Small drain contractors need to see inside buried pipes before they dig or reline. They work at an open manhole, often in rain and away from mains power. They ask for a push-rod sewer inspection camera with a pan-and-tilt head, its reel, and a unit that shows and records the picture with typed captions. The operator must look squarely at joints and side inlets, know how far in they lie, and find the spot from above with the 512 Hz locators already in use.

A trade catalogue will list the kit at about 4,000 euros, which leaves 1,800 for parts and labour. The maker is a machining and sheet-metal shop. It will not pay for moulds or dies, and two fitters do all the assembly.

| Need | Target or limit |
|---|---|
| Volume | 400 kits a year |
| Pipe bores | 60 to 500 mm |
| Centring | camera within 35 mm of the middle in pipes of 200, 225, 250, 300, 350, 375, 400, 450 and 500 |
| Run | 50 m from the manhole |
| Bends | one of 90 degrees in a 150 mm pipe, centre radius 150 |
| View | all round without unwinding, and 80 degrees to either side; full turn in 15 s |
| Water | head tight at 2 bar |
| Hand force on the rod | 150 N push; 500 N pull to free a stuck camera |
| Distance shown | within 2 percent |
| Supply | 12 V, 20 W, 5 hours a charge |
| Reel stand, camera off | 850 x 400 x 920 mm |
| Whole kit | 25 kg |

# The design

## What the pipe and the manhole ask

The 60 mm pipe sets the head: 50 mm across, with everything that turns held to 48. The 50 m run needs more rod than that, for the manhole's depth and the turns left on the reel, so I take 60 m of 9 mm fibreglass push rod with six wires inside. Three loads matter: a 150 N push, a 500 N pull, and the camera hanging in the manhole with its largest skid on.

| Choice | Taken | Alternative, and why it loses |
|---|---|---|
| Rod on the reel | two layers | one layer needs 28 turns, about 250 wide; the stand grows past 470, against 400 allowed |
| Wires to the turning head | slip ring | a looped lead must be unwound |
| Pan motor | beside the axis | on the axis it blocks the hollow spindle that carries the wires |
| Supply to the head | 15 V, stepped up | a flat pack gives 9 V; the rod loses 0.5 A x 4.4 ohm = 2.2 V, leaving 6.8 for 12 V motors |
| Shells of the head | cut from stainless bar | castings need tooling |

## Sixty metres in a narrow stand

The cage is eight bent 8 mm wires on a hollow shaft. Fifteen turns at 346.5 mm radius and fourteen at 339 hold 62 m. The rod springs outward against the hooks, so no drum is needed, which serves the price. Each spoke stands 2.5 mm deep in a drilled seat, which places it for welding.

Two frames of 19 x 1.5 tube carry the hub plates. A sleeve is welded into every bolt hole, so that bolts clamp solid metal. The stand rests on four feet. Its wheels hang about 18 mm clear until it is tipped, so it does not roll while someone pushes the rod.

The brake is a slit phenolic clamp on the shaft, closed by a knob. Head, neck and roller skid weigh about 3.4 kg: 33.4 N x 0.35 m = 11.7 N m. With 2 N m on the knob, each jaw presses with about 3 kN; I estimate 20 N m dry and 12 wet.

## A neck that pushes, bends and pulls

A close-wound spring joins rod and head. Its coils are wound shut with 110 N, so they pass a push like a tube. Between its spigots 137 mm is free, which makes a square bend at 87 mm radius.

The spring would stretch under a hard pull. A 1.6 mm wire rope inside draws taut at about 300 N and takes the rest; it breaks at 2.1 kN. The rod's jacket is stripped, and a ferrule is crimped and bonded on 20 mm of its glass core. A 3 mm cross pin takes the pull into the cone.

## Turning the camera inside 50 mm

One bought gearmotor type serves both axes. It gives 0.14 N m at 13 rpm.

- **Pan.** A pinion of 17 teeth drives a gear of 43: 0.14 x 43/17 x 0.95 = 0.34 N m, at 31 degrees a second. The lip seal takes 0.07. The turning 0.7 kg, 5 mm off centre, needs 0.03.
- **Tilt.** The motor lies behind the slot, and two idlers carry the drive 44 mm forward to the pod: 0.14 x 38/17 x 0.95³ = 0.27 N m, at 35 degrees a second. The friction of the trunnion seals is to be measured.

A pod pushed against a joint would load the gearboxes, so both final gears slip between friction linings. Pan slips at 60 N x 0.3 x 2 x 8.8 mm = 0.32 N m, tilt at 52 N x 0.3 x 2 x 5.95 mm = 0.19. Two Hall sensors read the tilt, so it is known after a slip too. Pan has only a home magnet, and must pass it again to find its place.

The pan bearings stand 33 mm apart. A 100 N knock at the nose puts 100 x 122/33 = 370 N on the front one, against a static rating of about 1.2 kN.

## Water out, signal out

The spindle turns in a PTFE lip seal rated 10 bar. A loose acetal ring in front keeps grit off it. The windows are bonded, the joints that open have O-rings, and screw holes that face water are blind or lie outside the seal. The barrel's 3.5 mm wall of 304 is thin beside the 19 mm skin depth at 512 Hz, so the locating coil can work inside it; from what depth a locator still finds it is to be tested.

## Distance and centring

A knurled wheel, 47.75 mm across, rolls 150 mm a turn. A spring presses it on the rod with 26 N. Eight magnet poles and two latches give 16 counts a turn, 9.4 mm each.

Small pipes take the bare head or an 82 mm ribbed skid, and a skid of nylon loops comes next. From 200 mm up, three pairs of crossed arms carry six rollers and open from 189 to 514 mm. Their 205 mm arms keep the rollers 169 mm apart in a 500 pipe.

## What the shop makes

| Pieces | Material | Process and what it asks |
|---|---|---|
| Frames | 304 tube | bent from one length, drilled in a jig |
| Spokes, hoop | 304 wire | bent or rolled, welded |
| Hub plates, guide bracket and arm | 304 sheet | laser-cut; at most one bend |
| Barrel, cap, fork, pod, bezel, trunnions | 304 | turned, then milled; round forms first |
| Hub housings, motor plate, measuring wheel | aluminium 6061-T6 | turned; what must run true to a bearing seat is cut with it or from it |
| Hub box, counter housing | aluminium 6061-T6 | milled on five axes in two set-ups |
| Gears | brass C360 | turned, hobbed |
| Brake clamp | phenolic laminate | milled, slit |
| Skid arms; rollers and liners | half-hard 301 sheet; acetal | laser-cut and cranked, at a radius of three thicknesses; turned |
| Panels, tray, battery strap | aluminium 5052-H32 | laser-cut, bent where needed |

Monitor, recorder, keyboard, case, motors, slip rings and wheels are bought, because 400 kits cannot repay developing them. The recorder lays the typed captions over the picture.

## Wiring, assembly and service

Three pairs run the whole way: supply, video and data. One slip ring sits at the reel's hub and one in the pan spindle. On each board no two sockets are alike, so no lead fits the wrong one there.

The fork is wired and closed first, because its slip ring lies in the spindle. It then enters the barrel from the front; motor plate, gear, clutch and board follow from behind. A shim is picked for each head to set the clutch spring's height. The cap is pushed in without turning, so its lead does not twist, and a ring draws it up.

For service, three screws release the head from the neck at a keyed plug. The trunnions come out after their clips.

## Check against the brief

| Target | Verdict |
|---|---|
| 60 to 500 mm bores | Met: head 50, skid opens to 514 |
| Within 35 mm of the middle | Met: 30 at worst, in a 225 pipe, resting on two rollers at each end |
| 50 m | Met in length, with 60 m of rod; pushing that far is to be tested |
| Bend in 150 pipe | Head clears: its corner needs √(125² + 77²) = 147 mm radius, and the outer wall is at 225. Rod to be tested |
| View | Pan met: endless, a turn in 11.6 s. Tilt reaches 90 degrees each side, provided the trunnion seals take less than the clutch's 0.19 N m |
| 2 bar | To be tested |
| Rain | Missed with the case open: the control panel lies about 1 mm clear of the walls without a gasket, and its USB and sound sockets are open. Both panels need gaskets, what is set in them needs seals or caps, and the lid panel's open slot for the joystick needs a closed pocket behind it |
| 150 N push | To be tested |
| 500 N pull | To be tested from rod to barrel; missed if the roller skid is what sticks. Its arms bear 500 N: in soft 304 about 160 N square to one arm would bend it, so 500/160 = 3.1 times the yield stress is needed, and half-hard 301 gives 760/210 = 3.6. Their pivots and the collar lock are not proved for it. A straight pull of 500 N on one rear roller pushes the collar with 500 x 205/110 = 930 N, and in the 350 setting only 1.2 mm of sleeve lies between the index hole and the next; for pipes of 200 and 225 there is no hole, and only the screws' grip holds the collar. Before release the lock, the pivots and the lugs' welds must be worked out for that pull in every setting; any weight they add goes onto the brake's load and the 25 kg |
| 2 percent | To be tested; slip decides |
| 12 V, 20 W | Missed by the step-up converter's loss: without it, 6 + 5.5 + 15 x 0.3 + 5 x 0.19 = 17 W with the motors at rest, and 17 + 6/2 = 20 W with one at its limit. Both together would take 23 W, so the head board's program runs one motor at a time, at the price of slanting moves. That leaves nothing for the loss, so the program must also dim the lamps while a motor runs, and the draw is to be measured |
| 5 hours | Missed at a steady 20 W: 98 Wh / 20 W = 4.9, so the pack must grow. With the motors at rest 98/17 = 5.8, to be tested |
| Stand | Met: 760 x 361 x 828 |
| 25 kg | Not shown: about 25 estimated, before the rod clamp, the stronger skid, the larger pack and any second hoop. What they add must come off the frames; to be weighed |
| 1,800 euros | Not costed; bought modules, one motor type and tool-free shapes serve it. Parts and hours must be summed before release, also to show that two fitters can build 200 kits each a year |

Weak spots, of which I accept only the last:

- With the roller skid on, the wet brake has only about 0.3 N m in hand, and each metre of hanging rod uses 0.36. Beyond about a metre the operator must hold the rod, and sooner if its loose turns draw tight on the held reel. Either slip can drop the head on someone in the manhole, so before release the guide needs a clamp that grips the rod itself, wet too, and holds the skid and all the rod that can hang. With all 60 m hanging that is 33.4 + 62 = 95 N. Its jaws and screw are still to be worked out, with trials: the wet jacket must not slip in them, and the six wires inside must not be crushed. Until then a safe hold in the manhole is missed.
- A sideways knock of 75 N on one hook, 340 mm from its root, puts about 500 MPa into the wire if the hoop takes no share, and soft 304 yields at 210. It can bend, so the hoop's share must be worked out, and a second hoop added if that is too little.
- Picking the shim costs fitter's time on every head.

The model still lacks these changes due before release: skid pivots, lug welds and a collar lock that bear the pull of 500 N, the rod clamp on the guide, the panels' seals and the larger pack.

design.py (build123d, millimetres) builds the pieces and their assembly, and ends with product, the parts list, where each made piece names the folder of its shop programs. Its other words: bodies: what moves as one, the first standing still; joins: how the copies of a body hold; joints: a tree, each at 0 in the pose drawn; stops: copies that meet at the end of a range; loops: pins that close a linkage; couples: gears, screws, belts and cables; springs: their two ends; cables: drawn only; order: each copy with the way it comes from, and how far; show: about six seconds of the product at work; beside: lies by the product; yearly: how many are made in a year; spec: the ratings, loads, sizes and flows of such a product; drives: what moves each axis; tools: tool points with their payload. Part 1 of 5:

FILE: design.py
"""Push-rod sewer inspection kit: pan-tilt camera head, rod reel with counter, recorder case and three skids."""
import math

from build123d import *


PITCH = {1.6: 0.35, 2: 0.4, 2.5: 0.45, 3: 0.5, 4: 0.7, 5: 0.8, 6: 1, 8: 1.25, 10: 1.5}  # ISO 261 coarse
CLEAR = {1.6: 1.8, 2: 2.2, 2.5: 2.7, 3: 3.4, 4: 4.5, 5: 5.5, 6: 6.6}  # ISO 273
UP, DOWN = (Align.CENTER, Align.CENTER, Align.MIN), (Align.CENTER, Align.CENTER, Align.MAX)
FLIP = Rot(180, 0, 0)
SUNK_HEAD, SUNK_SEAT, LEAD_IN, PIN_FIT = 3, 4, 0.3, 0.02
CORD, CORD_GROOVE = 1.5, (2, 1.15)  # an O-ring's cord, and its groove's width and depth


def sin(angle):
    return math.sin(math.radians(angle))


def cos(angle):
    return math.cos(math.radians(angle))


def tan(angle):
    return math.tan(math.radians(angle))


def polar(radius, angle):
    return (radius * cos(angle), radius * sin(angle))


def ring_of(radius, count, start=0):
    return [polar(radius, start + k * 360 / count) for k in range(count)]


def corners(x, y):
    return [(x, y), (-x, y), (-x, -y), (x, -y)]


def facing(at, way, x=None):
    """A place whose z points along way."""
    return Location(Plane(origin=at, z_dir=way, x_dir=x) if x else Plane(origin=at, z_dir=way))


def radial(angle, radius, z):
    return facing((*polar(radius, angle), z), (*polar(1, angle), 0), (0, 0, 1))


def point(frame, *at):
    return (frame * Pos(*at)).position


def heading(frame, *way):
    return (point(frame, *way) - frame.position).normalized()


def segments(points, closed=True):
    """Lines and arcs (start, end, centre, turn) through points. A third value rounds a corner; a bare number between two points is an arc's radius, positive to the left."""
    knots, bulge = [], {}
    for p in points:
        if isinstance(p, tuple):
            knots.append(p)
        else:
            bulge[len(knots) - 1] = p
    ends = []
    for k, p in enumerate(knots):
        here = complex(*p[:2])
        if len(p) == 2:
            ends.append((here, here, None, 0))
            continue
        a, b = here - complex(*knots[k - 1][:2]), complex(*knots[(k + 1) % len(knots)][:2]) - here
        a, b = a / abs(a), b / abs(b)
        turn = math.atan2((b / a).imag, (b / a).real)
        side, back = math.copysign(1, turn), p[2] * math.tan(abs(turn) / 2)
        ends.append((here - a * back, here + b * back, here - a * back + a * 1j * side * p[2], side))
    out = []
    for k, end in enumerate(ends):
        if end[2] is not None:
            out.append(end)
        a, b = end[1], ends[(k + 1) % len(ends)][0]
        if abs(b - a) < 1e-6 or (k == len(ends) - 1 and not closed):
            continue
        if k in bulge:
            side, rise = math.copysign(1, bulge[k]), math.sqrt(max(bulge[k] ** 2 - abs(b - a) ** 2 / 4, 0))
            out.append((a, b, (a + b) / 2 + (b - a) / abs(b - a) * 1j * side * rise, side))
        else:
            out.append((a, b, None, 0))
    return out


def outline(points, plane=Plane.XY):
    with BuildSketch(plane) as sketch:
        with BuildLine():
            for a, b, centre, side in segments(points):
                if centre is None:
                    Line((a.real, a.imag), (b.real, b.imag))
                else:
                    mid = centre - (b - a) / abs(b - a) * 1j * side * abs(a - centre)
                    ThreePointArc((a.real, a.imag), (mid.real, mid.imag), (b.real, b.imag))
        make_face()
    return sketch.sketch


def section(points):
    """Half a turned piece, as (radius, z)."""
    return outline(points, Plane.XZ)


def oblong(width, height, radius, x=0, y=0):
    return [(x + u, y + v, radius) for u, v in corners(width / 2, height / 2)]


def wider(size, more):
    """The width, height and corner radius of an oblong so much further out."""
    return (size[0] + 2 * more, size[1] + 2 * more, size[2] + more)


class Bore(BasePartObject):
    """A flat-bottomed hole, down from its place."""

    def __init__(self, d, depth):
        super().__init__(Solid.make_cylinder(d / 2, depth, Plane.XY.offset(-depth)), mode=Mode.SUBTRACT)


class Tapped(BasePartObject):
    """A blind thread, with three pitches of tap drill under it."""

    def __init__(self, d, depth):
        core = Solid.make_cylinder((d - PITCH[d]) / 2, 3 * PITCH[d], Plane.XY.offset(-depth - 3 * PITCH[d]))
        super().__init__(Solid.make_cylinder(d / 2, depth, Plane.XY.offset(-depth)).fuse(core), mode=Mode.SUBTRACT)


class Sunk(BasePartObject):
    """The 90 degree seat of an M1.6 countersunk screw, whose head's top lies on its place."""

    def __init__(self):
        r, clear = SUNK_SEAT / 2, CLEAR[1.6] / 2
        super().__init__(turned([(0, -5), (clear, -5), (clear, clear - SUNK_HEAD / 2), (r, r - SUNK_HEAD / 2), (r, 10), (0, 10)]), mode=Mode.SUBTRACT)


class LeadIn(BasePartObject):
    """A chamfer at the mouth of a bore."""

    def __init__(self, d):
        super().__init__(Solid.make_cone(d / 2, d / 2 + LEAD_IN, LEAD_IN, Plane.XY.offset(-LEAD_IN)), mode=Mode.SUBTRACT)


def turned(profile):
    with BuildPart() as part:
        revolve(section(profile), Axis.Z)
    return part.part


def sleeve(outer, inner, length):
    with BuildPart() as part:
        with BuildSketch():
            Circle(outer / 2)
            if inner:
                Circle(inner / 2, mode=Mode.SUBTRACT)
        extrude(amount=length)
    return part.part


def plate(shape, thickness, holes=(), windows=()):
    """A flat piece on z = 0; holes are (x, y, diameter)."""
    with BuildPart() as part:
        extrude(outline(shape), amount=thickness, dir=(0, 0, 1))
        for window in windows:
            extrude(outline(window), amount=thickness, dir=(0, 0, 1), mode=Mode.SUBTRACT)
        for x, y, d in holes:
            with Locations((x, y, thickness)):
                Bore(d, thickness)
    return part.part


def disc(d):
    return [(d / 2, 0), d / 2, (-d / 2, 0), d / 2]


def bent(path, radius, d, wall=0):
    """Wire or tube along the corners of path."""
    with BuildPart() as part:
        with BuildLine() as centre:
            FilletPolyline(*path, radius=radius)
        with BuildSketch(Plane(origin=path[0], z_dir=Vector(path[1]) - Vector(path[0]))):
            Circle(d / 2)
            if wall:
                Circle(d / 2 - wall, mode=Mode.SUBTRACT)
        sweep(path=centre.wire())
    return part.part


# ---------------------------------------------------------------- standard parts
HEAD_SIZES = {"ISO4762": {1.6: (3, 1.6, 1.5), 2: (3.8, 2, 1.5), 2.5: (4.5, 2.5, 2), 3: (5.5, 3, 2.5), 4: (7, 4, 3)},  # across, high, key
              "ISO7380": {3: (5.7, 1.65, 2), 4: (7.6, 2.2, 2.5), 5: (9.5, 2.75, 3), 6: (10.5, 3.3, 4)},
              "ISO7045": {1.6: (3.2, 1.3, 1), 2: (4, 1.6, 1.2), 2.5: (5, 2.1, 1.5), 3: (5.6, 2.4, 1.8)},
              "ISO7046": {1.6: (SUNK_HEAD, 0.7, 1)},
              "ISO10642": {2.5: (5.6, 1.55, 1.5), 3: (6.72, 1.86, 2), 4: (8.96, 2.48, 2.5)}}
NUT_SIZES = {4: (7, 3.2), 5: (8, 4.7), 6: (10, 5.2)}  # across flats, high
SEAL_WASHER = (9, 4.1, 1)
NYLON_HIGH = {4: 1.8, 5: 1.5, 6: 1.8}  # ISO 10511


def make_screw(standard, d, length):
    across, high, key = HEAD_SIZES[standard][d]
    shank = [(0, -length), (0.38 * d, -length), (d / 2, 0.12 * d - length)]
    head = {"ISO4762": [(d / 2, 0), (across / 2, 0), (across / 2, 0.9 * high), (across / 2 - 0.1 * high, high), (0, high)],
            "ISO7380": [(d / 2, 0), (across / 2, 0), (across / 2, 0.15 * high), 0.65 * across, (0.22 * across, high), (0, high)],
            "ISO7045": [(d / 2, 0), (across / 2, 0), (across / 2, 0.42 * high), 0.45 * across, (0.29 * across, high), (0, high)],
            **dict.fromkeys(("ISO7046", "ISO10642"), [(d / 2, -high), (across / 2, 0), (0, 0)])}[standard]
    with BuildPart() as part:
        revolve(section(shank + head), Axis.Z)
        with BuildSketch(Plane.XY.offset(head[-1][1])):
            if standard in ("ISO7045", "ISO7046"):
                Rectangle(1.6 * key, 0.35 * key)
                Rectangle(0.35 * key, 1.6 * key)
            else:
                RegularPolygon(key / 2, 6, major_radius=False)
        extrude(amount=-0.55 * high, mode=Mode.SUBTRACT)
    return part.part


def make_hex_bolt(length, d=6):
    flats, high = {4: (7, 2.8), 6: (10, 4)}[d]
    with BuildPart() as part:
        with BuildSketch():
            RegularPolygon(flats / 2, 6, major_radius=False)
        extrude(amount=high)
        revolve(section([(0, -length), (0.4 * d, -length), (d / 2, 0.1 * d - length), (d / 2, 0), (0, 0)]), Axis.Z)
    return part.part


def make_set_screw(d, length):
    with BuildPart() as part:
        revolve(section([(0, -length), (0.38 * d, -length), (d / 2, 0.12 * d - length), (d / 2, 0), (0, 0)]), Axis.Z)
        with BuildSketch():
            RegularPolygon(d / 4, 6, major_radius=False)
        extrude(amount=-0.4 * length, mode=Mode.SUBTRACT)
    return part.part


def make_nut(d, flats, high, top=None):
    with BuildPart() as part:
        with BuildSketch():
            RegularPolygon(flats / 2, 6, major_radius=False)
            Circle(d / 2, mode=Mode.SUBTRACT)
        extrude(amount=high)
        if top:
            revolve(section(top), Axis.Z)
    return part.part


def make_lock_nut(d):
    flats, high = NUT_SIZES[d]
    return make_nut(d, flats, high, [(d / 2, high), (0.47 * flats, high), (0.4 * flats, high + NYLON_HIGH[d]), (d / 2, high + NYLON_HIGH[d])])


def make_dome_nut():
    return make_nut(6, 10, 4.8, [(3, 4.8), (4.75, 4.8), (4.75, 7.25), 4.75, (0, 12), (0, 8.5), (3, 7.2)])


def make_rivet(grip):
    return turned([(0, -grip - 2.4), 3.75, (3.5, -grip), (2, -grip), (2, 0), (3.5, 0), 3.75, (0, 2.4)])


def make_o_ring(bore, cord):
    with BuildPart() as part:
        Torus((bore + cord) / 2, cord / 2)
    return part.part


def make_laid_ring(width, height, radius, cord):
    """An O-ring as it lies in an oblong groove."""
    with BuildPart() as part:
        with BuildSketch(Plane.XZ):
            with Locations((width / 2, 0)):
                Circle(cord / 2)
        sweep(path=outline(oblong(width, height, radius)).wire())
    return part.part


BEARINGS = {"6802": (15, 17.9, 24, 5), "6804": (20, 23.8, 32, 7), "688": (8, 10.6, 16, 5), "MR128": (8, 9.1, 12, 2.5)}  # bore, inner ring, outside, width


def make_inner_ring(name):
    bore, land, _, width = BEARINGS[name]
    return sleeve(land, bore, width)


def make_outer_ring(name):
    _, land, outside, width = BEARINGS[name]
    return sleeve(outside, land + 0.4, width)


SEAL_PRESS = 0.1  # a lip seal's case is so much larger than its bore, as in ISO 6194


def make_lip_seal(shaft, outside, width):
    """A case and its lip, which leans toward the wet side at +z"""
    r, case = shaft / 2, (outside + SEAL_PRESS) / 2
    return turned([(case, 0), (case, width), (case - 0.8, width), (case - 0.8, 0.8), (r + 1.4, 0.8), (r + 0.6, width - 0.8), (r, width - 0.8), (r + 0.8, 0)])


def make_seal_washer():
    return sleeve(*SEAL_WASHER)


def make_standoff(d, flats, length, stud):
    """Brass hexagon with a stud below and a thread above."""
    with BuildPart() as part:
        with BuildSketch():
            RegularPolygon(flats / 2, 6, major_radius=False)
        extrude(amount=length)
        Cylinder(d / 2, stud, align=DOWN)
        with Locations((0, 0, length)):
            Bore(d, min(length - 2, 7))
    return part.part


def make_panel_part(d, below, top):
    """A round switch or socket: its threaded body below the panel, and the profile that stands above."""
    return turned([(0, -below - 4), (d / 2 - 1.5, -below - 4), (d / 2 - 1.5, -below), (d / 2, -below), (d / 2, 0), *top])


def make_button():
    return make_panel_part(12, 9, [(7, 0), (7, 1.5), (5.5, 2.5), (4.5, 2.5), (4.5, 4), 8, (0, 5.4)])


def make_socket():
    return make_panel_part(12, 6, [(7.5, 0), (7.5, 1.5), (6, 1.5), (6, 8), (4.8, 8), (4.8, 3), (0, 3)])


def make_plug(angled):
    """Moulded 6-pin plug; it stands on the socket's flange."""
    with BuildPart() as part:
        revolve(section([(0, 6.6), (6, 6.6), (6, 0), (7.5, 0), (7.5, 9), (6, 9), (6, 11), (0, 11)]), Axis.Z)
        if angled:
            with Locations((0, 0, 11)):
                Cylinder(7, 10, align=UP)
            with Locations(facing((0, 0, 20), (1, 0, 0))):
                add(turned([(0, -8), (7.5, -8, 2), (7.5, 20), (5, 24), (3.5, 40), (0, 40)]))
        else:
            revolve(section([(0, 11), (7, 11), (7, 26), (5, 29), (3.5, 40), (0, 40)]), Axis.Z)
    return part.part


# ---------------------------------------------------------------- frame and cage
HUB_Z = 377
TUBE, TUBE_WALL, TUBE_BEND = 19, 1.5, 45
SIDE = 110  # from the middle to each side tube
SLANT, RAIL = 49, 40  # the two rails that carry the hub plates: their slope, and their distance from the hub
FOOT_PAD = 4
RUNNER_Z = FOOT_PAD + TUBE / 2
FOOT_Z = RUNNER_Z + TUBE
FOOT_BOLTS_X, FOOT_PADS_X = (-185, -125), (-150, 235)
HUB_BOLT, STRUT_TOP, AXLE_AT = 28, -62, 403  # along the rails
HUB = Pos(0, 0, HUB_Z) * Rot(90, 0, 0)  # z toward the open side of the cage
RAILS = HUB * Rot(0, 0, -SLANT)  # x down the rails, y across them


def on_rail(along, across):
    at = point(RAILS, along, across, 0)
    return (at.X, at.Z)


def both_sides(side):
    return [(x, -SIDE, z) for x, z in side] + [(x, SIDE, z) for x, z in side[::-1]]


GRIP_AT, KNEE = (-11, 813), (92, 750)
UPPER_SIDE = [(-100, FOOT_Z), (-315, FOOT_Z), (-217, 216), on_rail(174, -RAIL), on_rail(-102, -RAIL), KNEE, GRIP_AT]
BASE_SIDE = [on_rail(STRUT_TOP, RAIL), on_rail((HUB_Z - RUNNER_Z + RAIL * cos(SLANT)) / sin(SLANT), RAIL), (-250, RUNNER_Z)]
UPPER_PATH, BASE_PATH = both_sides(UPPER_SIDE), both_sides(BASE_SIDE)


def frame_holes(across, foot_z):
    """Where each bolt hole enters a frame's tube, and the way out of it."""
    holes = [(point(RAILS, s * HUB_BOLT, across, k * (SIDE + TUBE / 2)), heading(RAILS, 0, 0, k)) for s in (-1, 1) for k in (-1, 1)]
    return holes + [(Vector(x, k * SIDE, foot_z + TUBE / 2), Vector(0, 0, 1)) for x in FOOT_BOLTS_X for k in (-1, 1)]


CRUSH_D, CRUSH_HOLE = 9, 9.1  # a sleeve is welded into each hole, so that the bolt clamps solid metal
UPPER_HOLES = frame_holes(-RAIL, FOOT_Z)
BASE_HOLES = frame_holes(RAIL, RUNNER_Z) + [(point(RAILS, AXLE_AT, RAIL + TUBE / 2, k * SIDE), heading(RAILS, 0, 1, 0)) for k in (-1, 1)]


def frame_tube(path, holes):
    with BuildPart() as part:
        add(bent(path, TUBE_BEND, TUBE, TUBE_WALL))
        with Locations(*[facing(at + way, way) for at, way in holes]):
            Bore(CRUSH_HOLE, TUBE + 2)
    return part.part


def make_crush_sleeve():
    return sleeve(CRUSH_D, CLEAR[6], TUBE)


def make_upper_frame():
    return frame_tube(UPPER_PATH, UPPER_HOLES)


def make_base_frame():
    return frame_tube(BASE_PATH, BASE_HOLES)


def make_tube_plug():
    bore = TUBE / 2 - TUBE_WALL
    return turned([(0, -10), (bore - 0.5, -10), (bore + 0.02, -9), (bore + 0.02, 0), (TUBE / 2 - 0.1, 0), (TUBE / 2 - 0.1, 3, 2), (0, 3)])


def make_foot_pad():
    with BuildPart() as part:
        with BuildSketch():
            with Locations((0, -TUBE / 4 - FOOT_PAD / 2 + 2)):
                RectangleRounded(TUBE + 6, TUBE / 2 + FOOT_PAD + 4, 5)
            Circle(TUBE / 2, mode=Mode.SUBTRACT)
        extrude(amount=9, both=True)
    return part.part


GRIP_LENGTH, GRIP_D, STRAP_Z = 110, 29, 657


def make_grip():
    bore = TUBE / 2 - 0.3
    return turned([(bore, -GRIP_LENGTH / 2), (GRIP_D / 2, -GRIP_LENGTH / 2, 2), (GRIP_D / 2, GRIP_LENGTH / 2, 2), (bore, GRIP_LENGTH / 2)])


def make_strap():
    """The hook-and-loop strap that ties the cage for transport, rolled up on the frame"""
    band, step, half_turns = 1.5, 0.9, 14
    ends = lambda start: [((-1) ** k * (start + k * step) + step * (k % 2), 0) for k in range(half_turns + 1)]
    inner = [item for k, p in enumerate(ends(TUBE / 2)) for item in (p, TUBE / 2 + k * step)][:-1]
    outer = [item for k, p in enumerate(ends(TUBE / 2 + band)) for item in (p, -TUBE / 2 - band - k * step)][:-1]
    with BuildPart() as part:
        extrude(outline(inner + outer[::-1]), amount=14, both=True)
    return part.part


def make_cable_tie():
    with BuildPart() as part:
        with BuildSketch():
            Circle(TUBE / 2 + 1)
            with Locations((TUBE / 2 + 2, 0)):
                Rectangle(4, 5)
            Circle(TUBE / 2, mode=Mode.SUBTRACT)
        extrude(amount=2, both=True)
    return part.part


AXLE_D, JOURNAL, AXLE_SHOULDER, WHEEL_HUB, AXLE_END = 16, 12, 122, 38, 173
JOURNAL_END = AXLE_SHOULDER + WHEEL_HUB + 0.3
AXLE = RAILS * Pos(AXLE_AT, RAIL + (TUBE + AXLE_D) / 2, 0)
AXLE_HALF = [(0, AXLE_END), (4, AXLE_END), (5, AXLE_END - 1), (5, JOURNAL_END + 2.5), (3.9, JOURNAL_END + 2.5), (3.9, JOURNAL_END), (5.7, JOURNAL_END), (JOURNAL / 2 - 0.05, JOURNAL_END - 0.3),
             (JOURNAL / 2 - 0.05, AXLE_SHOULDER), (AXLE_D / 2 - 0.5, AXLE_SHOULDER), (AXLE_D / 2, AXLE_SHOULDER - 0.5)]


def make_axle():
    with BuildPart() as part:
        revolve(section(AXLE_HALF + [(r, -z) for r, z in AXLE_HALF[::-1]]), Axis.Z)
        with Locations(*[facing((0, AXLE_D / 2, k * SIDE), (0, 1, 0)) for k in (-1, 1)]):
            Bore(CLEAR[6], AXLE_D)
    return part.part


WHEEL_NUT_D, WHEEL_NUT_HIGH, WHEEL_NUT_THREAD = 28, 20, 13.3
SPANNER_HOLE, SPANNER_AT = (4, 5), 7  # for a pin spanner
WHEEL_NUT_OUT = [(0, WHEEL_NUT_HIGH), (WHEEL_NUT_D / 2, WHEEL_NUT_HIGH, 3), (WHEEL_NUT_D / 2, 0.5), (WHEEL_NUT_D / 2 - 0.5, 0)]


def make_wheel_nut():
    with BuildPart() as part:
        revolve(section(WHEEL_NUT_OUT + [(0, 0)]), Axis.Z)
        with Locations(FLIP):
            Bore(10, WHEEL_NUT_THREAD)
            Bore(8.5, WHEEL_NUT_THREAD + 2.5)
        with Locations(*[facing((k * WHEEL_NUT_D / 2, 0, SPANNER_AT), (k, 0, 0)) for k in (-1, 1)]):
            Bore(*SPANNER_HOLE)
    return part.part


WHEEL_D, WHEEL_RIM = 186, 57


def make_wheel():
    r = WHEEL_D / 2
    side = [(WHEEL_RIM, 8), (59, 8), (60, 10), (66, 10), (68, 15), (72, 15), (73, 13), (75, 16), (77.5, 16), (78.5, 15), (79.5, 16), (r, 16, 13)]
    with BuildPart() as part:
        revolve(section([(p[0], -p[1], *p[2:]) for p in side] + side[::-1]), Axis.Z)
        with BuildSketch():
            with PolarLocations(0, 5):
                Polygon((0, -14), (WHEEL_RIM + 3, -5), (WHEEL_RIM + 3, 5), (0, 14), align=None)
        extrude(amount=7, both=True)
        with BuildSketch():
            with PolarLocations(0, 5):
                Polygon((0, -3), (WHEEL_RIM + 6, -1.5), (WHEEL_RIM + 6, 1.5), (0, 3), align=None)
        extrude(amount=11, both=True)
        Cylinder(16, WHEEL_HUB)
        Hole(JOURNAL / 2 + 0.05)
    return part.part


PLATE_T, PLATE_AT = 3, SIDE + TUBE / 2
HOUSING_D, HOUSING_SCREW_R, BEARING_AT, HUB_PILOT = 50, 20.5, 104, 26
HOUSING_SCREWS = ring_of(HOUSING_SCREW_R, 4, 45)
HUB_PLATE = oblong(76, 100, 6)
HUB_PLATE_HOLES = [(*p, CLEAR[6]) for p in corners(HUB_BOLT, RAIL)] + [(*p, CLEAR[4]) for p in HOUSING_SCREWS] + [(0, 0, HUB_PILOT + 0.2)]


def make_hub_plate():
    return plate(HUB_PLATE, PLATE_T, HUB_PLATE_HOLES)


HOUSING_IN, HOUSING_THREAD, HUB_SPIGOT, HUB_GROOVE_Z, HUB_SPRING = 88, 11, 7.5, PLATE_AT + 4, (31.5, 26.5, 5)
BEARING_END, PILOT_R = BEARING_AT + BEARINGS["6804"][3], HUB_PILOT / 2 - 0.03
HOUSING_OUT = [(HOUSING_D / 2 - 0.5, HOUSING_IN), (HOUSING_D / 2, HOUSING_IN + 0.5), (HOUSING_D / 2, PLATE_AT - 0.5), (HOUSING_D / 2 - 0.5, PLATE_AT), (PILOT_R, PLATE_AT)]


def groove(r, z, width, depth):
    """A groove in a shaft's profile, from z on."""
    return [(r, z), (r - depth, z), (r - depth, z + width), (r, z + width)]


def pilot_end(z):
    return [(PILOT_R, z - 0.5), (PILOT_R - 0.5, z)]


NEAR_END, FAR_END = PLATE_AT + HUB_SPIGOT, PLATE_AT + PLATE_T - 0.2
NEAR_BORE = [(16.5, HOUSING_IN), (16, HOUSING_IN + 0.5), (16, BEARING_END), (14, BEARING_END), (14, BEARING_END + 1), (10.5, BEARING_END + 1), (10.5, PLATE_AT), (10, PLATE_AT), (10, NEAR_END)]  # seat of a 6804
FAR_BORE = [(16.5, HOUSING_IN), (16.01, HOUSING_IN + 0.5), (16.01, BEARING_END + HUB_SPRING[2])]  # a 6804 floats in it on a wave spring, which takes up the frame's width
BRAKE_SCREWS, BRAKE_THREAD = [polar(HOUSING_SCREW_R, a) for a in (-30, 210)], 13.3  # one for each jaw


def make_near_housing():
    with BuildPart() as part:
        revolve(section(HOUSING_OUT + groove(PILOT_R, HUB_GROOVE_Z, *CORD_GROOVE) + pilot_end(NEAR_END) + NEAR_BORE[::-1]), Axis.Z)
        with Locations(*[(*p, PLATE_AT) for p in HOUSING_SCREWS]):
            Tapped(4, HOUSING_THREAD)
    return part.part


def make_far_housing():
    with BuildPart() as part:
        revolve(section(HOUSING_OUT + pilot_end(FAR_END) + [(0, FAR_END), (0, FAR_BORE[-1][1])] + FAR_BORE[::-1]), Axis.Z)
        with Locations(*[(*p, PLATE_AT) for p in HOUSING_SCREWS]):
            Tapped(4, HOUSING_THREAD)
        with Locations(*[Pos(*p, HOUSING_IN) * FLIP for p in BRAKE_SCREWS]):
            Tapped(5, BRAKE_THREAD)
    return part.part


SHAFT_D, SHAFT_BORE, SHAFT_END, LEAD_HOLE_AT, LEAD_HOLE = 26, 14, 118, -26, 8
WIRE, WIRE_BEND, SPOKES, SPOKE_START, SPOKE_ROOT = 8, 12, 8, 9, -10
SPOKE_SEAT = (WIRE + 0.1, 2.5)  # each spoke stands in a drilled seat, and the weld fills the gaps between the roots
SPOKE_SEATS = [radial(k * 360 / SPOKES, SHAFT_D / 2, SPOKE_ROOT) for k in range(SPOKES)]
BRAKE_LAND, BRAKE_LAND_AT, DRIVE_SLOT = 25.6, 66, (11.4, 4)  # the land is turned with the far bearing's seat; the slot drives the slip ring


def shaft_half(seat, end, land):
    return [(9.5, end), (seat / 2, end - 0.5), (seat / 2, BEARING_AT), (11.7, BEARING_AT), (11.7, BEARING_AT - 1), (land / 2, BEARING_AT - 2.3)]


SHAFT_NEAR = shaft_half(20.01, SHAFT_END, SHAFT_D)  # k5 for a 6804
SHAFT_FAR = shaft_half(20, BEARING_END + 1, BRAKE_LAND) + [(BRAKE_LAND / 2, BRAKE_LAND_AT), (SHAFT_D / 2, BRAKE_LAND_AT - 0.5)]  # j5 for a 6804


def make_hub_shaft():
    with BuildPart() as part:
        revolve(section([(SHAFT_BORE / 2, SHAFT_END), *SHAFT_NEAR, *[(r, -z) for r, z in SHAFT_FAR[::-1]], (SHAFT_BORE / 2, -SHAFT_FAR[0][1])]), Axis.Z)
        with Locations(facing((SHAFT_D / 2, 0, LEAD_HOLE_AT), (1, 0, 0))):
            Bore(LEAD_HOLE, SHAFT_D / 2)  # the lead's way to the slip ring
        with Locations(*SPOKE_SEATS):
            Bore(*SPOKE_SEAT)
        with Locations((0, 0, SHAFT_END)):
            Box(SHAFT_D, *DRIVE_SLOT, align=DOWN, mode=Mode.SUBTRACT)
    return part.part


def make_lead_bush():
    return turned([(2.2, -5), (LEAD_HOLE / 2 + 0.15, -5), (LEAD_HOLE / 2 + 0.15, 0), (5.5, 0), (5.5, 2, 1), (2.2, 2)])


BRAKE_HALF, BRAKE_Y, BRAKE_T, BRAKE_SLIT, BRAKE_ARM, BRAKE_STEM, BRAKE_WASHER = 27, (-19, 36), 18, 4, 26, 50, (16, 8.4, 1.6)
BRAKE_SHAPE = oblong(2 * BRAKE_HALF, BRAKE_Y[1] - BRAKE_Y[0], 6, 0, sum(BRAKE_Y) / 2)
BRAKE_BORE, BRAKE_WAY, BRAKE_NUT_D, BRAKE_NUT_X = BRAKE_LAND + 0.1, 9, 12, 14
BRAKE_BUSH, BRAKE_FLOAT = (8, 5.3, BRAKE_T + 0.2), 8.7  # the screws clamp two bushes, on which the clamp floats by 0.35 and finds the shaft's centre


def make_brake_clamp():
    with BuildPart() as part:
        add(plate(BRAKE_SHAPE, BRAKE_T, [(0, 0, BRAKE_BORE), (BRAKE_NUT_X, BRAKE_ARM, BRAKE_NUT_D + 0.1), *[(*p, BRAKE_FLOAT) for p in BRAKE_SCREWS]]))
        with Locations(FLIP):
            LeadIn(BRAKE_BORE)
        Box(BRAKE_SLIT, BRAKE_Y[1], BRAKE_T, align=(Align.CENTER, Align.MIN, Align.MIN), mode=Mode.SUBTRACT)
        with Locations(facing((-BRAKE_HALF, BRAKE_ARM, BRAKE_T / 2), (-1, 0, 0))):
            Bore(BRAKE_WAY, 2 * BRAKE_HALF)
    return part.part


def make_brake_bush():
    return sleeve(*BRAKE_BUSH)


def make_brake_nut():
    with BuildPart() as part:  # a cross dowel, with its thread along z
        Cylinder(BRAKE_NUT_D / 2, BRAKE_T - 1, rotation=(90, 0, 0))
        Hole(4)
    return part.part


def make_brake_knob():
    with BuildPart() as part:  # DIN 6336 star knob
        revolve(section([(0, -BRAKE_STEM), (3.2, -BRAKE_STEM), (4, 0.8 - BRAKE_STEM), (4, 0), (7, 0), (7, 10), (16, 13), (16, 20, 2), (0, 20)]), Axis.Z)
        with Locations((0, 0, 21)):
            with PolarLocations(18, 7):
                Bore(10, 12)
    return part.part


CAGE_R, CAGE_HALF, HOOP_R, SPOKE_KINK = 355, 73, 287, 245
SPOKE_PATH = [(SHAFT_D / 2 - SPOKE_SEAT[1], 0, SPOKE_ROOT), (36, 0, SPOKE_ROOT), (SPOKE_KINK, 0, -CAGE_HALF), (CAGE_R, 0, -CAGE_HALF), (CAGE_R, 0, CAGE_HALF), (HOOP_R + WIRE / 2, 0, CAGE_HALF)]
CAGE = HUB * Rot(0, 0, SPOKE_START)
LEAD_SPOKE = CAGE * Rot(0, 0, -360 / SPOKES)


def make_spoke():
    return bent(SPOKE_PATH, WIRE_BEND, WIRE)


def on_spoke(r):
    """So far out on the dished part of a spoke; z runs along it, y toward the lead."""
    start, way = Vector(SPOKE_PATH[1]), (Vector(SPOKE_PATH[2]) - Vector(SPOKE_PATH[1])).normalized()
    return LEAD_SPOKE * facing(start + way * ((r - start.X) / way.X), way, (way.Z, 0, -way.X))


SPOKE_LEAD, SPOKE_TIES = 4, (80, 170)
LEAD_BESIDE = (WIRE + SPOKE_LEAD) / 2


def make_lead_tie():
    with BuildPart() as part:
        with BuildSketch():
            with Locations((0, SPOKE_LEAD / 2)):
                SlotOverall(WIRE + SPOKE_LEAD + 2.2, WIRE + 2, rotation=90)
            with Locations((0, -WIRE / 2 - 2.5)):
                Rectangle(4, 4)
            with Locations((0, SPOKE_LEAD / 2 + 0.1)):
                SlotOverall(WIRE + SPOKE_LEAD + 0.2, WIRE, rotation=90, mode=Mode.SUBTRACT)
        extrude(amount=1.5, both=True)
    return part.part


def make_hoop():
    with BuildPart() as part:
        Torus(HOOP_R, WIRE / 2)  # its ends are butt-welded
    return part.part


ANCHOR_BEND, ANCHOR_Z = 150, WIRE - CAGE_HALF
ANCHOR_PATH = [(254, 82, 0), (262, -40, 0), (212, -166, 0)]
ANCHOR = HUB * Pos(0, 0, ANCHOR_Z) * facing(ANCHOR_PATH[0], Vector(ANCHOR_PATH[1]) - Vector(ANCHOR_PATH[0]), (0, 0, 1))  # z along the bar's straight end, x toward the rod
ROD = 9
CUSHION_D, CLAMPS_AT, TAIL_LENGTH = 17, (14, 72), 100
ROD_BESIDE = (WIRE + CUSHION_D) / 2


def make_anchor_bar():
    return bent(ANCHOR_PATH, ANCHOR_BEND, WIRE)


def make_rod_cushion():
    return sleeve(CUSHION_D, ROD - 0.3, 16)


def make_rod_clamp():
    """A steel band round the anchor bar and the rod's cushion."""
    lean = math.degrees(math.asin((CUSHION_D - WIRE) / 2 / ROD_BESIDE))

    def hull(more):
        small, large = WIRE / 2 + more, CUSHION_D / 2 + more
        (x, y), (u, v) = polar(small, 90 + lean), polar(large, 90 + lean)
        return [(x, y), small, (x, -y), (ROD_BESIDE + u, -v), large, (ROD_BESIDE + large, 0), large, (ROD_BESIDE + u, v)]

    with BuildPart() as part:
        with BuildSketch():
            add(outline(hull(0.5)))
            with Locations((ROD_BESIDE, -CUSHION_D / 2 - 1)):
                Rectangle(8, 2.5)
            add(outline(hull(0)), mode=Mode.SUBTRACT)
        extrude(amount=2.3, both=True)
    return part.part


def make_rod_tail():
    return sleeve(ROD, 0, TAIL_LENGTH)


def make_tail_connector():
    rings = lambda r, *starts: [p for z in starts for p in groove(r, z, 1.5, 0.6)]
    return turned([(0, 12), (ROD / 2 + 0.05, 12), (ROD / 2 + 0.05, 0), (5.5, 0), *rings(5.5, 4, 8.5, 13), (5.5, 18), (7.5, 21), *rings(7.5, 24, 28), (7.5, 32), (6.5, 32), (6.5, 34), (8, 34), *rings(8, 36.5, 40), (8, 44),
                   (6.5, 44), *rings(6.5, 48, 53), (6.5, 58), (4.5, 66), (0, 66)])


COIL_TURNS, COIL_R = 15, CAGE_R - (WIRE + ROD) / 2
COIL_INNER = COIL_R - 7.6


def make_rod_coil():
    """60 m of rod, sprung outward against the hooks in two layers."""
    with BuildPart() as part:
        with BuildSketch(Plane.XZ):
            with Locations(*[(COIL_R, (k - (COIL_TURNS - 1) / 2) * 8.7) for k in range(COIL_TURNS)], *[(COIL_INNER, (k - (COIL_TURNS - 2) / 2) * 8.7) for k in range(COIL_TURNS - 1)]):
                Circle(ROD / 2)
            with Locations(((COIL_R + COIL_INNER) / 2, 0)):
                Rectangle(COIL_R - COIL_INNER, (COIL_TURNS - 2) * 8.7)
        revolve(axis=Axis.Z)
    return part.part


BOX_SIZE, BOX_HIGH, BOX_FLOOR, BOX_WALL, LID_T = (62, 58), 26, 7, 4.5, 3
BOX_SCREWS, BOX_SOCKET_Z, BOX_SOCKETS = corners(28, 26), 15, (-10, 10)  # the counter's socket, and the link's
BOX_ROOM = (BOX_SIZE[0] - 2 * BOX_WALL, BOX_SIZE[1] - 2 * BOX_WALL, 11)
HUB_RING_D, ROTOR_STUB, HUB_RING_SCREWS, HUB_RING_THREAD, BOX_PILOT = 22, 19, [(0, -17.5), (0, 17.5)], 3.8, 4.8
BOX_GROOVES, BOX_GROOVE = (2.5, 5.5), (1.2, 0.6)  # the ribbed band round the box's foot: where each groove starts, its width and its depth
SIDES = [RAILS, RAILS * FLIP]
HUB_BOX = RAILS * Pos(0, 0, PLATE_AT + PLATE_T)


def rim_groove(room, x=0, y=0):
    """The groove of a lid's O-ring, in the middle of the wall round a room."""
    edge = lambda k: outline(oblong(*wider(room, (BOX_WALL + k * CORD_GROOVE[0]) / 2), x, y))
    return edge(1) - edge(-1)


def make_hub_box():
    with BuildPart() as part:
        extrude(outline(oblong(*BOX_SIZE, 2)), amount=BOX_HIGH)
        for z in BOX_GROOVES:
            band = outline(oblong(*wider((*BOX_SIZE, 2), 1)), Plane.XY.offset(z)) - outline(oblong(*wider((*BOX_SIZE, 2), -BOX_GROOVE[1])), Plane.XY.offset(z))
            extrude(band, amount=BOX_GROOVE[0], dir=(0, 0, 1), mode=Mode.SUBTRACT)
        extrude(outline(oblong(*BOX_ROOM), Plane.XY.offset(BOX_FLOOR)), amount=BOX_HIGH, mode=Mode.SUBTRACT)
        extrude(Pos(0, 0, BOX_HIGH) * rim_groove(BOX_ROOM), amount=CORD_GROOVE[1], dir=(0, 0, -1), mode=Mode.SUBTRACT)
        for holes, d in (([(0, 0)], HUB_RING_D + 0.2), (HOUSING_SCREWS, CLEAR[4])):
            with Locations(*[(*p, BOX_FLOOR) for p in holes]):
                Bore(d, BOX_FLOOR)
        with Locations(FLIP):
            Bore(HUB_PILOT, BOX_PILOT)
            LeadIn(HUB_PILOT)
        with Locations(*[(*p, BOX_FLOOR) for p in HUB_RING_SCREWS]):
            Tapped(3, HUB_RING_THREAD)
        with Locations(*[(*p, BOX_HIGH) for p in BOX_SCREWS]):
            Tapped(2.5, 6)
        with Locations(*[facing((BOX_SIZE[0] / 2, y, BOX_SOCKET_Z), (1, 0, 0)) for y in BOX_SOCKETS]):
            Bore(12, BOX_WALL + 2)
    return part.part


BOX_LID, BOX_LID_HOLES = oblong(*BOX_SIZE, 2), [(*p, CLEAR[2.5]) for p in BOX_SCREWS]


def make_hub_box_lid():
    return plate(BOX_LID, LID_T, BOX_LID_HOLES)


HUB_RING_HIGH, HUB_ROTOR_D, ROTOR_SHOULDER, ROTOR_PLUG, ROTOR_PLUG_Z = 11, 7.8, -2.1, (10, 0, 36), 40


def make_hub_ring_stator():
    """Capsule with a flange on z = 0; its nose points down."""
    with BuildPart() as part:
        with Locations((0, 0, -2)):
            Cylinder(HUB_RING_D / 2, HUB_RING_HIGH + 2, align=UP)
        with BuildSketch():
            SlotOverall(2 * HUB_RING_SCREWS[1][1] + 8, HUB_RING_D - 4, rotation=90)
            with Locations(*HUB_RING_SCREWS):
                Circle(CLEAR[3] / 2, mode=Mode.SUBTRACT)
        extrude(amount=2)
        with Locations((0, 0, 6)):
            Bore(HUB_RING_D / 2 + 0.1, 8)
    return part.part


def make_hub_ring_rotor():
    r = HUB_ROTOR_D / 2
    return turned([(0, 5.9), (HUB_RING_D / 4, 5.9), (HUB_RING_D / 4, ROTOR_SHOULDER), (r, ROTOR_SHOULDER), (r, 0.5 - ROTOR_STUB), (r - 0.5, -ROTOR_STUB), (0, -ROTOR_STUB)])


def make_rotor_plug():
    """Joins the rotor's lead to the spoke's. It is mated outside the shaft's end, and drawn back in by the spoke's lead."""
    return sleeve(*ROTOR_PLUG)


TONGUE, DRIVE_NECK, DRIVE_BORE, DRIVE_SCREW_Z = (19, DRIVE_SLOT[0] - 0.3, 8), 10.8, HUB_ROTOR_D + 0.1, 5  # the tongue's diameter, its flats and its length
DRIVE_Z = SHAFT_END - DRIVE_SLOT[1] + 0.5
DRIVE_LENGTH = PLATE_AT + PLATE_T + BOX_FLOOR + ROTOR_SHOULDER - DRIVE_Z
DRIVE_OUT = [(TONGUE[0] / 2 - 1, 0), (TONGUE[0] / 2, 1), (TONGUE[0] / 2, TONGUE[2]), (DRIVE_NECK / 2, TONGUE[2]), (DRIVE_NECK / 2, DRIVE_LENGTH)]


def make_hub_drive_sleeve():
    """A dog, screwed on against the rotor's shoulder. Its tongue lies in the shaft's slot with play, which spares the slip ring's bearing; the slip ring's flange seats only once it has dropped in."""
    with BuildPart() as part:
        revolve(section([(DRIVE_BORE / 2, 0), *DRIVE_OUT, (DRIVE_BORE / 2, DRIVE_LENGTH)]), Axis.Z)
        Box(2 * TONGUE[0], TONGUE[1], DRIVE_LENGTH, align=UP, mode=Mode.INTERSECT)
        with Locations(radial(0, TONGUE[0] / 2, DRIVE_SCREW_Z)):
            Bore(3, TONGUE[0] / 2)
    return part.part


# ---------------------------------------------------------------- rod guide and counter
GUIDE = Pos(-114, -90, 595) * Rot(0, 0, 14) * Rot(0, -6, 0)  # x runs from the mouth back along the rod, y into the cage
GUIDE_LENGTH, GUIDE_D, GUIDE_WALL, BUSH_HEAD, BUSH_SEAT, BUSH_SCREW_AT = 168, 26, 2, 24, 18, 9
THROAT, MOUTH, MOUTH_DEPTH = 9.6, 18, 12
BUSH_OUT = [(13, 0), (14, 1), (14, BUSH_HEAD - 0.5), (13.5, BUSH_HEAD), (10.85, BUSH_HEAD), (10.85, BUSH_HEAD + BUSH_SEAT - 0.8), (10.05, BUSH_HEAD + BUSH_SEAT)]
BUSH_BORE = [(MOUTH / 2, 0), (THROAT / 2, MOUTH_DEPTH), (THROAT / 2, BUSH_HEAD + BUSH_SEAT)]
BUSHES = [GUIDE * facing((0, 0, 0), (1, 0, 0), (0, -1, 0)), GUIDE * facing((GUIDE_LENGTH, 0, 0), (-1, 0, 0), (0, -1, 0))]
METER_X, METER_D, METER_WIDE = 74, 47.75, 10  # the measuring wheel rolls 150 a turn
METER_Y = (METER_D + ROD) / 2
WINDOW, WINDOW_R, TUBE_SCREWS = (44, 13), 3.5, (BUSH_HEAD + BUSH_SCREW_AT, GUIDE_LENGTH - BUSH_HEAD - BUSH_SCREW_AT)


def make_guide_bush():
    with BuildPart() as part:
        revolve(section(BUSH_OUT + BUSH_BORE[::-1]), Axis.Z)
        with Locations(facing((GUIDE_D / 2, 0, BUSH_HEAD + BUSH_SCREW_AT), (1, 0, 0))):
            Bore(4, GUIDE_D / 2)
    return part.part


def make_guide_tube():
    with BuildPart() as part:
        with BuildSketch(Plane.YZ.offset(BUSH_HEAD)):
            Circle(GUIDE_D / 2)
            Circle(GUIDE_D / 2 - GUIDE_WALL, mode=Mode.SUBTRACT)
        extrude(amount=GUIDE_LENGTH - 2 * BUSH_HEAD)
        extrude(outline(oblong(*WINDOW, WINDOW_R, METER_X), Plane.XZ), amount=GUIDE_D, dir=(0, 1, 0), mode=Mode.SUBTRACT)
        with Locations(*[facing((x, -GUIDE_D / 2, 0), (0, -1, 0)) for x in TUBE_SCREWS]):
            Bore(CLEAR[4], GUIDE_D / 2)
    return part.part


ARM_T, ARM_BOLTS = 5, [(-82, 32), (-71, 51)]
ARM_SCREWS = [on_rail(*p) for p in ARM_BOLTS]
BRACKET_AT = SIDE - TUBE / 2 - ARM_T
BRACKET = [(-99, 35, 4), (-46, 2, 4), (-34, 29), (44, 29, 4), (44, 63, 4), (-74, 63, 4)]
BRACKET_HOLES = [(s * HUB_BOLT, RAIL, CLEAR[6]) for s in (-1, 1)] + [(*p, CLEAR[5]) for p in ARM_BOLTS]


def make_arm_bracket():
    return plate(BRACKET, ARM_T, BRACKET_HOLES)


ARM_LEAN, ARM_BEND_R, ARM_TOP = 35, 5, (64, 106)  # the arm's top leans in under the guide tube
SPRING_XZ = (-12, 543)
arm_down = heading(GUIDE, 0, -sin(ARM_LEAN), -cos(ARM_LEAN))
arm_tops = [point(GUIDE, x, 0, 0) + arm_down * GUIDE_D / 2 for x in ARM_TOP]
arm_folds = [top + arm_down * ((ARM_T / 2 - BRACKET_AT - top.Y) / arm_down.Y) for top in arm_tops]
arm_line = (arm_folds[0] - arm_folds[1]).normalized()
arm_rise = Vector(0, 1, 0).cross(arm_line)
ARM_ANGLE = math.degrees(math.asin(-arm_down.Y / (arm_down - arm_line * arm_down.dot(arm_line)).length))
arm_back = (ARM_BEND_R + ARM_T / 2) * tan(ARM_ANGLE / 2)
ARM = facing(arm_folds[1] - arm_rise * arm_back - Vector(0, ARM_T / 2, 0), (0, 1, 0), arm_line)  # x along the start of the bend


def on_arm(x, z, *more):
    at = point(ARM.inverse(), x, -BRACKET_AT, z)
    return (at.X, at.Y, *more)


ARM_FOLD = (-8, (arm_folds[0] - arm_folds[1]).length + 2)
ARM_FOOT = [(ARM_FOLD[1], 0), on_arm(-38, 470), on_arm(-29, 408, 4), on_arm(-2, 436, 4), on_arm(5, 472), (ARM_FOLD[0], 0)]
ARM_FLANGE = [(ARM_FOLD[0], 0), *[((top - arm_folds[1]).dot(arm_line), (top - arm_folds[1]).cross(arm_line).length - arm_back) for top in arm_tops[::-1]], (ARM_FOLD[1], 0)]
ARM_HOLES = [on_arm(*p, CLEAR[5]) for p in ARM_SCREWS]
ARM_SLOT = oblong(5.4, 10, 2.7, on_arm(*SPRING_XZ)[0], on_arm(*SPRING_XZ)[1] - 1.5)


def make_guide_arm():
    fold = Axis((0, 0, ARM_T + ARM_BEND_R), (1, 0, 0))
    with BuildPart() as part:
        add(plate(ARM_FOOT, ARM_T, ARM_HOLES, [ARM_SLOT]))
        revolve(outline([(ARM_FOLD[0], 0), (ARM_FOLD[1], 0), (ARM_FOLD[1], ARM_T), (ARM_FOLD[0], ARM_T)], Plane.XZ), fold, ARM_ANGLE)
        add(plate(ARM_FLANGE, ARM_T).rotate(fold, ARM_ANGLE))
    return part.part


COUNTER_X, COUNTER_Y, COUNTER_Z = (40, 112), (2, 56), (-68, -15.5)
COUNTER_MID = (sum(COUNTER_X) / 2, sum(COUNTER_Y) / 2)
COUNTER_SHAPE = oblong(COUNTER_X[1] - COUNTER_X[0], COUNTER_Y[1] - COUNTER_Y[0], 2, *COUNTER_MID)
COUNTER_ROOF, BOARD_GAP, BOARD_THREAD, LEDGE = 3.5, 3.5, 4.1, 3.5
COUNTER_ROOM = (52, COUNTER_Y[1] - COUNTER_Y[0] - 2 * BOX_WALL, 9)
ROOM_MID = (COUNTER_X[0] + BOX_WALL + COUNTER_ROOM[0] / 2, COUNTER_MID[1])
COUNTER_SCREWS = [(COUNTER_MID[0] + x, COUNTER_MID[1] + y) for x, y in corners(33, 24)]
COUNTER_BUTTONS, COUNTER_SOCKET = [(17, -37), (17, -56)], (60, 18)
PIVOT, PIVOT_D, PIVOT_BUSH, PIVOT_THREAD, PIVOT_WASHER = (14, -26), 6, 8, 10.2, (12, 6.4, 1.6)
POST_SEAT = (10.5, 1)
BOSS_AT, BOSS_THREAD = (42.5, 22), 5.7  # the screw at the front of the wheel's cover
BOARD_SCREWS = [(METER_X + k * 17, METER_Y + k * 14) for k in (-1, 1)]
LEDGE_Z = COUNTER_Z[1] - COUNTER_ROOF - BOARD_GAP


def above_board():
    """The room over the board, less the two ledges that carry it."""
    (x0, x1), (y0, y1) = [(mid - size / 2, mid + size / 2) for mid, size in zip(ROOM_MID, COUNTER_ROOM)]
    (a, b), (u, v), r = *[(x + k * LEDGE, y + k * LEDGE) for (x, y), k in zip(BOARD_SCREWS, (1, -1))], COUNTER_ROOM[2]
    return [(x1, v, 5.5), (u, v, 2), (u, y1, 5.5), (x0, y1, r), (x0, b, 5.5), (a, b, 2), (a, y0, 5.5), (x1, y0, r)]


spring_way = heading(GUIDE.inverse(), 0, 1, 0)
spring_from = point(GUIDE.inverse(), SPRING_XZ[0], ARM_T - BRACKET_AT, SPRING_XZ[1])
SPRING_GAP, RELEASE_DEPTH = (COUNTER_Y[0] - spring_from.Y) / spring_way.Y, 9
RELEASE_HOLE = spring_from + spring_way * SPRING_GAP
RELEASE = facing((SPRING_XZ[0], ARM_T - BRACKET_AT, SPRING_XZ[1]), (0, 1, 0), (1, 0, 0))  # z from the arm toward the counter

def make_counter_housing():
    with BuildPart() as part:
        extrude(outline(COUNTER_SHAPE, Plane.XY.offset(COUNTER_Z[0])), amount=COUNTER_Z[1] - COUNTER_Z[0])
        extrude(outline(oblong(*COUNTER_ROOM, *ROOM_MID), Plane.XY.offset(COUNTER_Z[0])), amount=LEDGE_Z - COUNTER_Z[0], mode=Mode.SUBTRACT)
        extrude(outline(above_board(), Plane.XY.offset(LEDGE_Z)), amount=BOARD_GAP, dir=(0, 0, 1), mode=Mode.SUBTRACT)
        extrude(Pos(0, 0, COUNTER_Z[0]) * rim_groove(COUNTER_ROOM, *ROOM_MID), amount=CORD_GROOVE[1], dir=(0, 0, 1), mode=Mode.SUBTRACT)
        with Locations((METER_X, METER_Y, COUNTER_Z[1])):
            Bore(CLEAR[4], COUNTER_ROOF)
            Bore(*POST_SEAT)
        with Locations((*BOSS_AT, COUNTER_Z[1])):
            Tapped(2.5, BOSS_THREAD)
        with Locations(*[Pos(*p, LEDGE_Z) * FLIP for p in BOARD_SCREWS]):
            Tapped(2.5, BOARD_THREAD)
        with Locations(*[Pos(*p, COUNTER_Z[0]) * FLIP for p in COUNTER_SCREWS]):
            Tapped(2.5, 6)
        with Locations(*[facing((COUNTER_X[0], *p), (-1, 0, 0)) for p in COUNTER_BUTTONS]):
            Bore(12, BOX_WALL + 2)
        with Locations(facing((COUNTER_X[1], *PIVOT), (1, 0, 0))):
            Tapped(5, PIVOT_THREAD)
        with Locations(facing(RELEASE_HOLE - spring_way, -spring_way)):
            Tapped(4, RELEASE_DEPTH + 2.5)
    return part.part


COUNTER_LID_T = 3
COUNTER_LID_HOLES = [(*p, CLEAR[2.5]) for p in COUNTER_SCREWS]


def make_counter_lid():
    return plate(COUNTER_SHAPE, COUNTER_LID_T, COUNTER_LID_HOLES + [(*COUNTER_SOCKET, 12)])


LUG_T, LUG_X = 8, COUNTER_X[1] + PIVOT_WASHER[2] + 0.2
PIVOT_SHOULDER, PIVOT_STUD = 10, 9.5
PIVOT_LUG = [polar(GUIDE_D / 2, -50), -GUIDE_D / 2, polar(GUIDE_D / 2, -125), (-7.5, -18), (PIVOT[0] - 4, PIVOT[1] - 10, 6), (PIVOT[0] + 10, PIVOT[1] - 10, 8), (PIVOT[0] + 10, PIVOT[1] + 8, 6)]


def make_pivot_lug():
    return plate(PIVOT_LUG, LUG_T, [(*PIVOT, PIVOT_BUSH)])


def make_pivot_bush():
    return sleeve(PIVOT_BUSH + 0.04, PIVOT_D + 0.02, LUG_T)


def make_pivot_screw():
    with BuildPart() as part:  # ISO 7379 shoulder screw
        revolve(section([(0, -PIVOT_STUD), (2.5, -PIVOT_STUD), (2.5, 0), (2.98, 0), (2.98, PIVOT_SHOULDER), (5, PIVOT_SHOULDER), (5, PIVOT_SHOULDER + 4.5), (0, PIVOT_SHOULDER + 4.5)]), Axis.Z)
        with BuildSketch(Plane.XY.offset(PIVOT_SHOULDER + 4.5)):
            RegularPolygon(1.5, 6, major_radius=False)
        extrude(amount=-2.5, mode=Mode.SUBTRACT)
    return part.part


RELEASE_D, RELEASE_THREAD, RELEASE_BEND = 4, 22, 6
RELEASE_PATH = [(0, 0, SPRING_GAP + RELEASE_DEPTH), (0, 0, -ARM_T - 8), (30, 0, -ARM_T - 8)]
COUNTER_SPRING = dict(wire=1.1, outer=8.5, active_coils=8, free_length=26, fitted_length=20)  # 24 N, which put 26 N on the wheel


def make_release_lever():
    return bent(RELEASE_PATH, RELEASE_BEND, RELEASE_D)


def make_counter_spring():
    return sleeve(COUNTER_SPRING["outer"], COUNTER_SPRING["outer"] - 2 * COUNTER_SPRING["wire"], COUNTER_SPRING["fitted_length"])


METER = GUIDE * Pos(METER_X, METER_Y, 0)
COVER_D, COVER_TOP, COVER_ROOF, COVER_CUT = 56, 17, 4, 14.5 - METER_Y
POST_TOP = COVER_TOP - COVER_ROOF
POST_FOOT, POST_DEEP = COUNTER_Z[1] - POST_SEAT[1], 8.5
POST_OUT = [(0, POST_TOP - 0.3), (3.7, POST_TOP - 0.3), (4, POST_TOP - 0.6), (4, -5), (5.2, -5), (5.2, POST_FOOT + 0.3), (4.9, POST_FOOT), (0, POST_FOOT)]


def make_wheel_post():
    with BuildPart() as part:
        revolve(section(POST_OUT), Axis.Z)
        with Locations(Pos(0, 0, POST_OUT[0][1]), Pos(0, 0, POST_FOOT) * FLIP):
            Tapped(4, POST_DEEP)
    return part.part


POST_SPACER = (10, 8.1, POST_TOP - 5)


def make_post_spacer():
    return sleeve(*POST_SPACER)


MAGNET_Z, HALL_R = -14.5, 11.5
METER_OUT = [(METER_D / 2 - 0.5, 5), (METER_D / 2, 4.5), (METER_D / 2, -4.5), (METER_D / 2 - 0.5, -5), (13, -5), (13, MAGNET_Z + 3), (9.97, MAGNET_Z + 3), (9.97, MAGNET_Z)]
METER_SEAT = 16.02  # two 688 are bonded in, and the tread is knurled
METER_BORE = [(8.4, 5), (METER_SEAT / 2, 4.6), (METER_SEAT / 2, -5), (7, -5), (7, MAGNET_Z)]


def make_measuring_wheel():
    return turned(METER_OUT + METER_BORE[::-1])


def make_ring_magnet():
    return sleeve(2 * HALL_R + 3, 2 * HALL_R - 3, 3)


COVER_FOOT, COVER_STEP, COVER_INSET, COVER_ROOM, COVER_RELIEF, COVER_EDGE = COUNTER_Z[1], -6, 1, 51, COVER_TOP - 2, 1
BOSS, BOSS_D, BOSS_TOP, BOSS_BLEND = (BOSS_AT[0] - METER_X, BOSS_AT[1] - METER_Y), 7, 10, 4.5
BOSS_ANGLE = math.degrees(math.atan2(BOSS[1], BOSS[0]))


def cover_plan(inset=0):
    """A round, with the boss blended into it."""
    r, half, blend, reach = COVER_D / 2 - inset, BOSS_D / 2 - inset, BOSS_BLEND + inset, math.hypot(*BOSS)
    spread = math.degrees(math.acos(((r + blend) ** 2 + reach ** 2 - (half + blend) ** 2) / (2 * (r + blend) * reach)))
    flank = lambda k: tuple(b + (c - b) * half / (half + blend) for b, c in zip(BOSS, polar(r + blend, BOSS_ANGLE + k * spread)))
    rim = lambda angle: polar(r, BOSS_ANGLE + angle)
    return [flank(-1), half, polar(reach + half, BOSS_ANGLE), half, flank(1), -blend, rim(spread), r, rim(100), r, rim(-100), r, rim(-spread), -blend]


def make_wheel_cover():
    with BuildPart() as part:
        revolve(section([(0, COVER_STEP), (COVER_D / 2, COVER_STEP), (COVER_D / 2, COVER_TOP - COVER_EDGE), (COVER_D / 2 - COVER_EDGE, COVER_TOP), (0, COVER_TOP)]), Axis.Z)
        extrude(outline(cover_plan(), Plane.XY.offset(COVER_STEP)), amount=BOSS_TOP - COVER_STEP)
        extrude(outline(cover_plan(COVER_INSET), Plane.XY.offset(COVER_FOOT)), amount=COVER_STEP - COVER_FOOT)
        with Locations((0, 0, POST_TOP)):
            Bore(COVER_ROOM, POST_TOP - COVER_FOOT)
        with Locations((0, COVER_CUT, COVER_RELIEF)):
            Box(COVER_D, COVER_D, 40, align=(Align.CENTER, Align.MAX, Align.MAX), mode=Mode.SUBTRACT)  # room for the guide tube
        with Locations((0, 0, COVER_TOP)):
            CounterSinkHole(CLEAR[4] / 2, 4.5, counter_sink_angle=90)
        with Locations((*BOSS, BOSS_TOP)):
            Bore(CLEAR[2.5], BOSS_TOP - COVER_FOOT)
    return part.part


BOARD_T = 1.6
COUNTER_BOARD = oblong(42, 36, 4)
COUNTER_BOARD_HOLES = [(x - METER_X, METER_Y - y, CLEAR[2.5]) for x, y in BOARD_SCREWS]
COUNTER_PCB = METER * Pos(0, 0, LEDGE_Z) * FLIP


def make_counter_board():
    return plate(COUNTER_BOARD, BOARD_T, COUNTER_BOARD_HOLES)


# ---------------------------------------------------------------- rod end and spring neck
CONE_GAP, CONE_LENGTH, CONE_NOSE, ROD_BACK = 10, 36, 10.6, 22
NECK_D, NECK_WIRE, NECK_TENSION, SPIGOT = 21, 4, 110, 18  # the coils are wound shut with so many newtons: they pass a push on like a tube, and open from 0.9 N m
NECK_FIRST, NECK_R, NECK_ANGLE, NECK_LAST, NECK_ROLL = 19, 150, 42, 44, 27
NECK = GUIDE * facing((-CONE_GAP - CONE_LENGTH, 0, 0), (-1, 0, 0), (0, 0, -1)) * Rot(0, 0, NECK_ROLL)
# The rod's jacket is stripped, and a ferrule is crimped on its glass core with epoxy: 283 mm2 hold 4 kN, twice the rope. A cross pin takes that into the cone, and an O-ring seals on the jacket.
CORE_D, CORE_END, JACKET_END, CONE_PIN, CONE_PIN_Z = 4.5, -5, -27, (3, 0, 20), -2.5
FERRULE_D, FERRULE_GRIP, FERRULE_HEAD, FERRULE_FLATS, ROD_WIRE = 6, 20, (8.9, 7), 6.1, 1.2  # the rod's six wires pass the head's two flats
ROD_GLAND, ROD_GLAND_D = (-30.4, -29), ROD + 1.6  # for an O-ring 9 x 1
CONE_OUT = [(CONE_NOSE / 2, -CONE_LENGTH), (NECK_D / 2, -4), (NECK_D / 2, 0)]
SPIGOT_D = NECK_D - 2 * NECK_WIRE + 0.25  # the spring is twisted on, and grips it
CONE_SPIGOT = [(NECK_D / 2, 0), (SPIGOT_D / 2, 0), (SPIGOT_D / 2, SPIGOT - 1.5), (SPIGOT_D / 2 - 0.6, SPIGOT)]
CONE_SEAT, SPIGOT_WALL = ROD + 0.1, 3  # 13 of the bore lie free before the ferrule, for the six splices
CONE_FLOOR = SPIGOT - SPIGOT_WALL
# Each spigot ends in a keyhole. The rope comes with both balls swaged on: they pass the lead's way once the spring is on, and slide over into the slot, which the lead's sleeve then shuts.
LEAD_WAY, ROPE_WAY, NECK_LEAD, ROPE_D, ROPE_BALL, LEAD_SLEEVE = (-2, 5), (2.1, 2), 3, 1.6, 4.8, 6  # each way's place across the spigot, and its width
BALL_RISE = math.sqrt(ROPE_BALL ** 2 - ROPE_WAY[1] ** 2) / 2
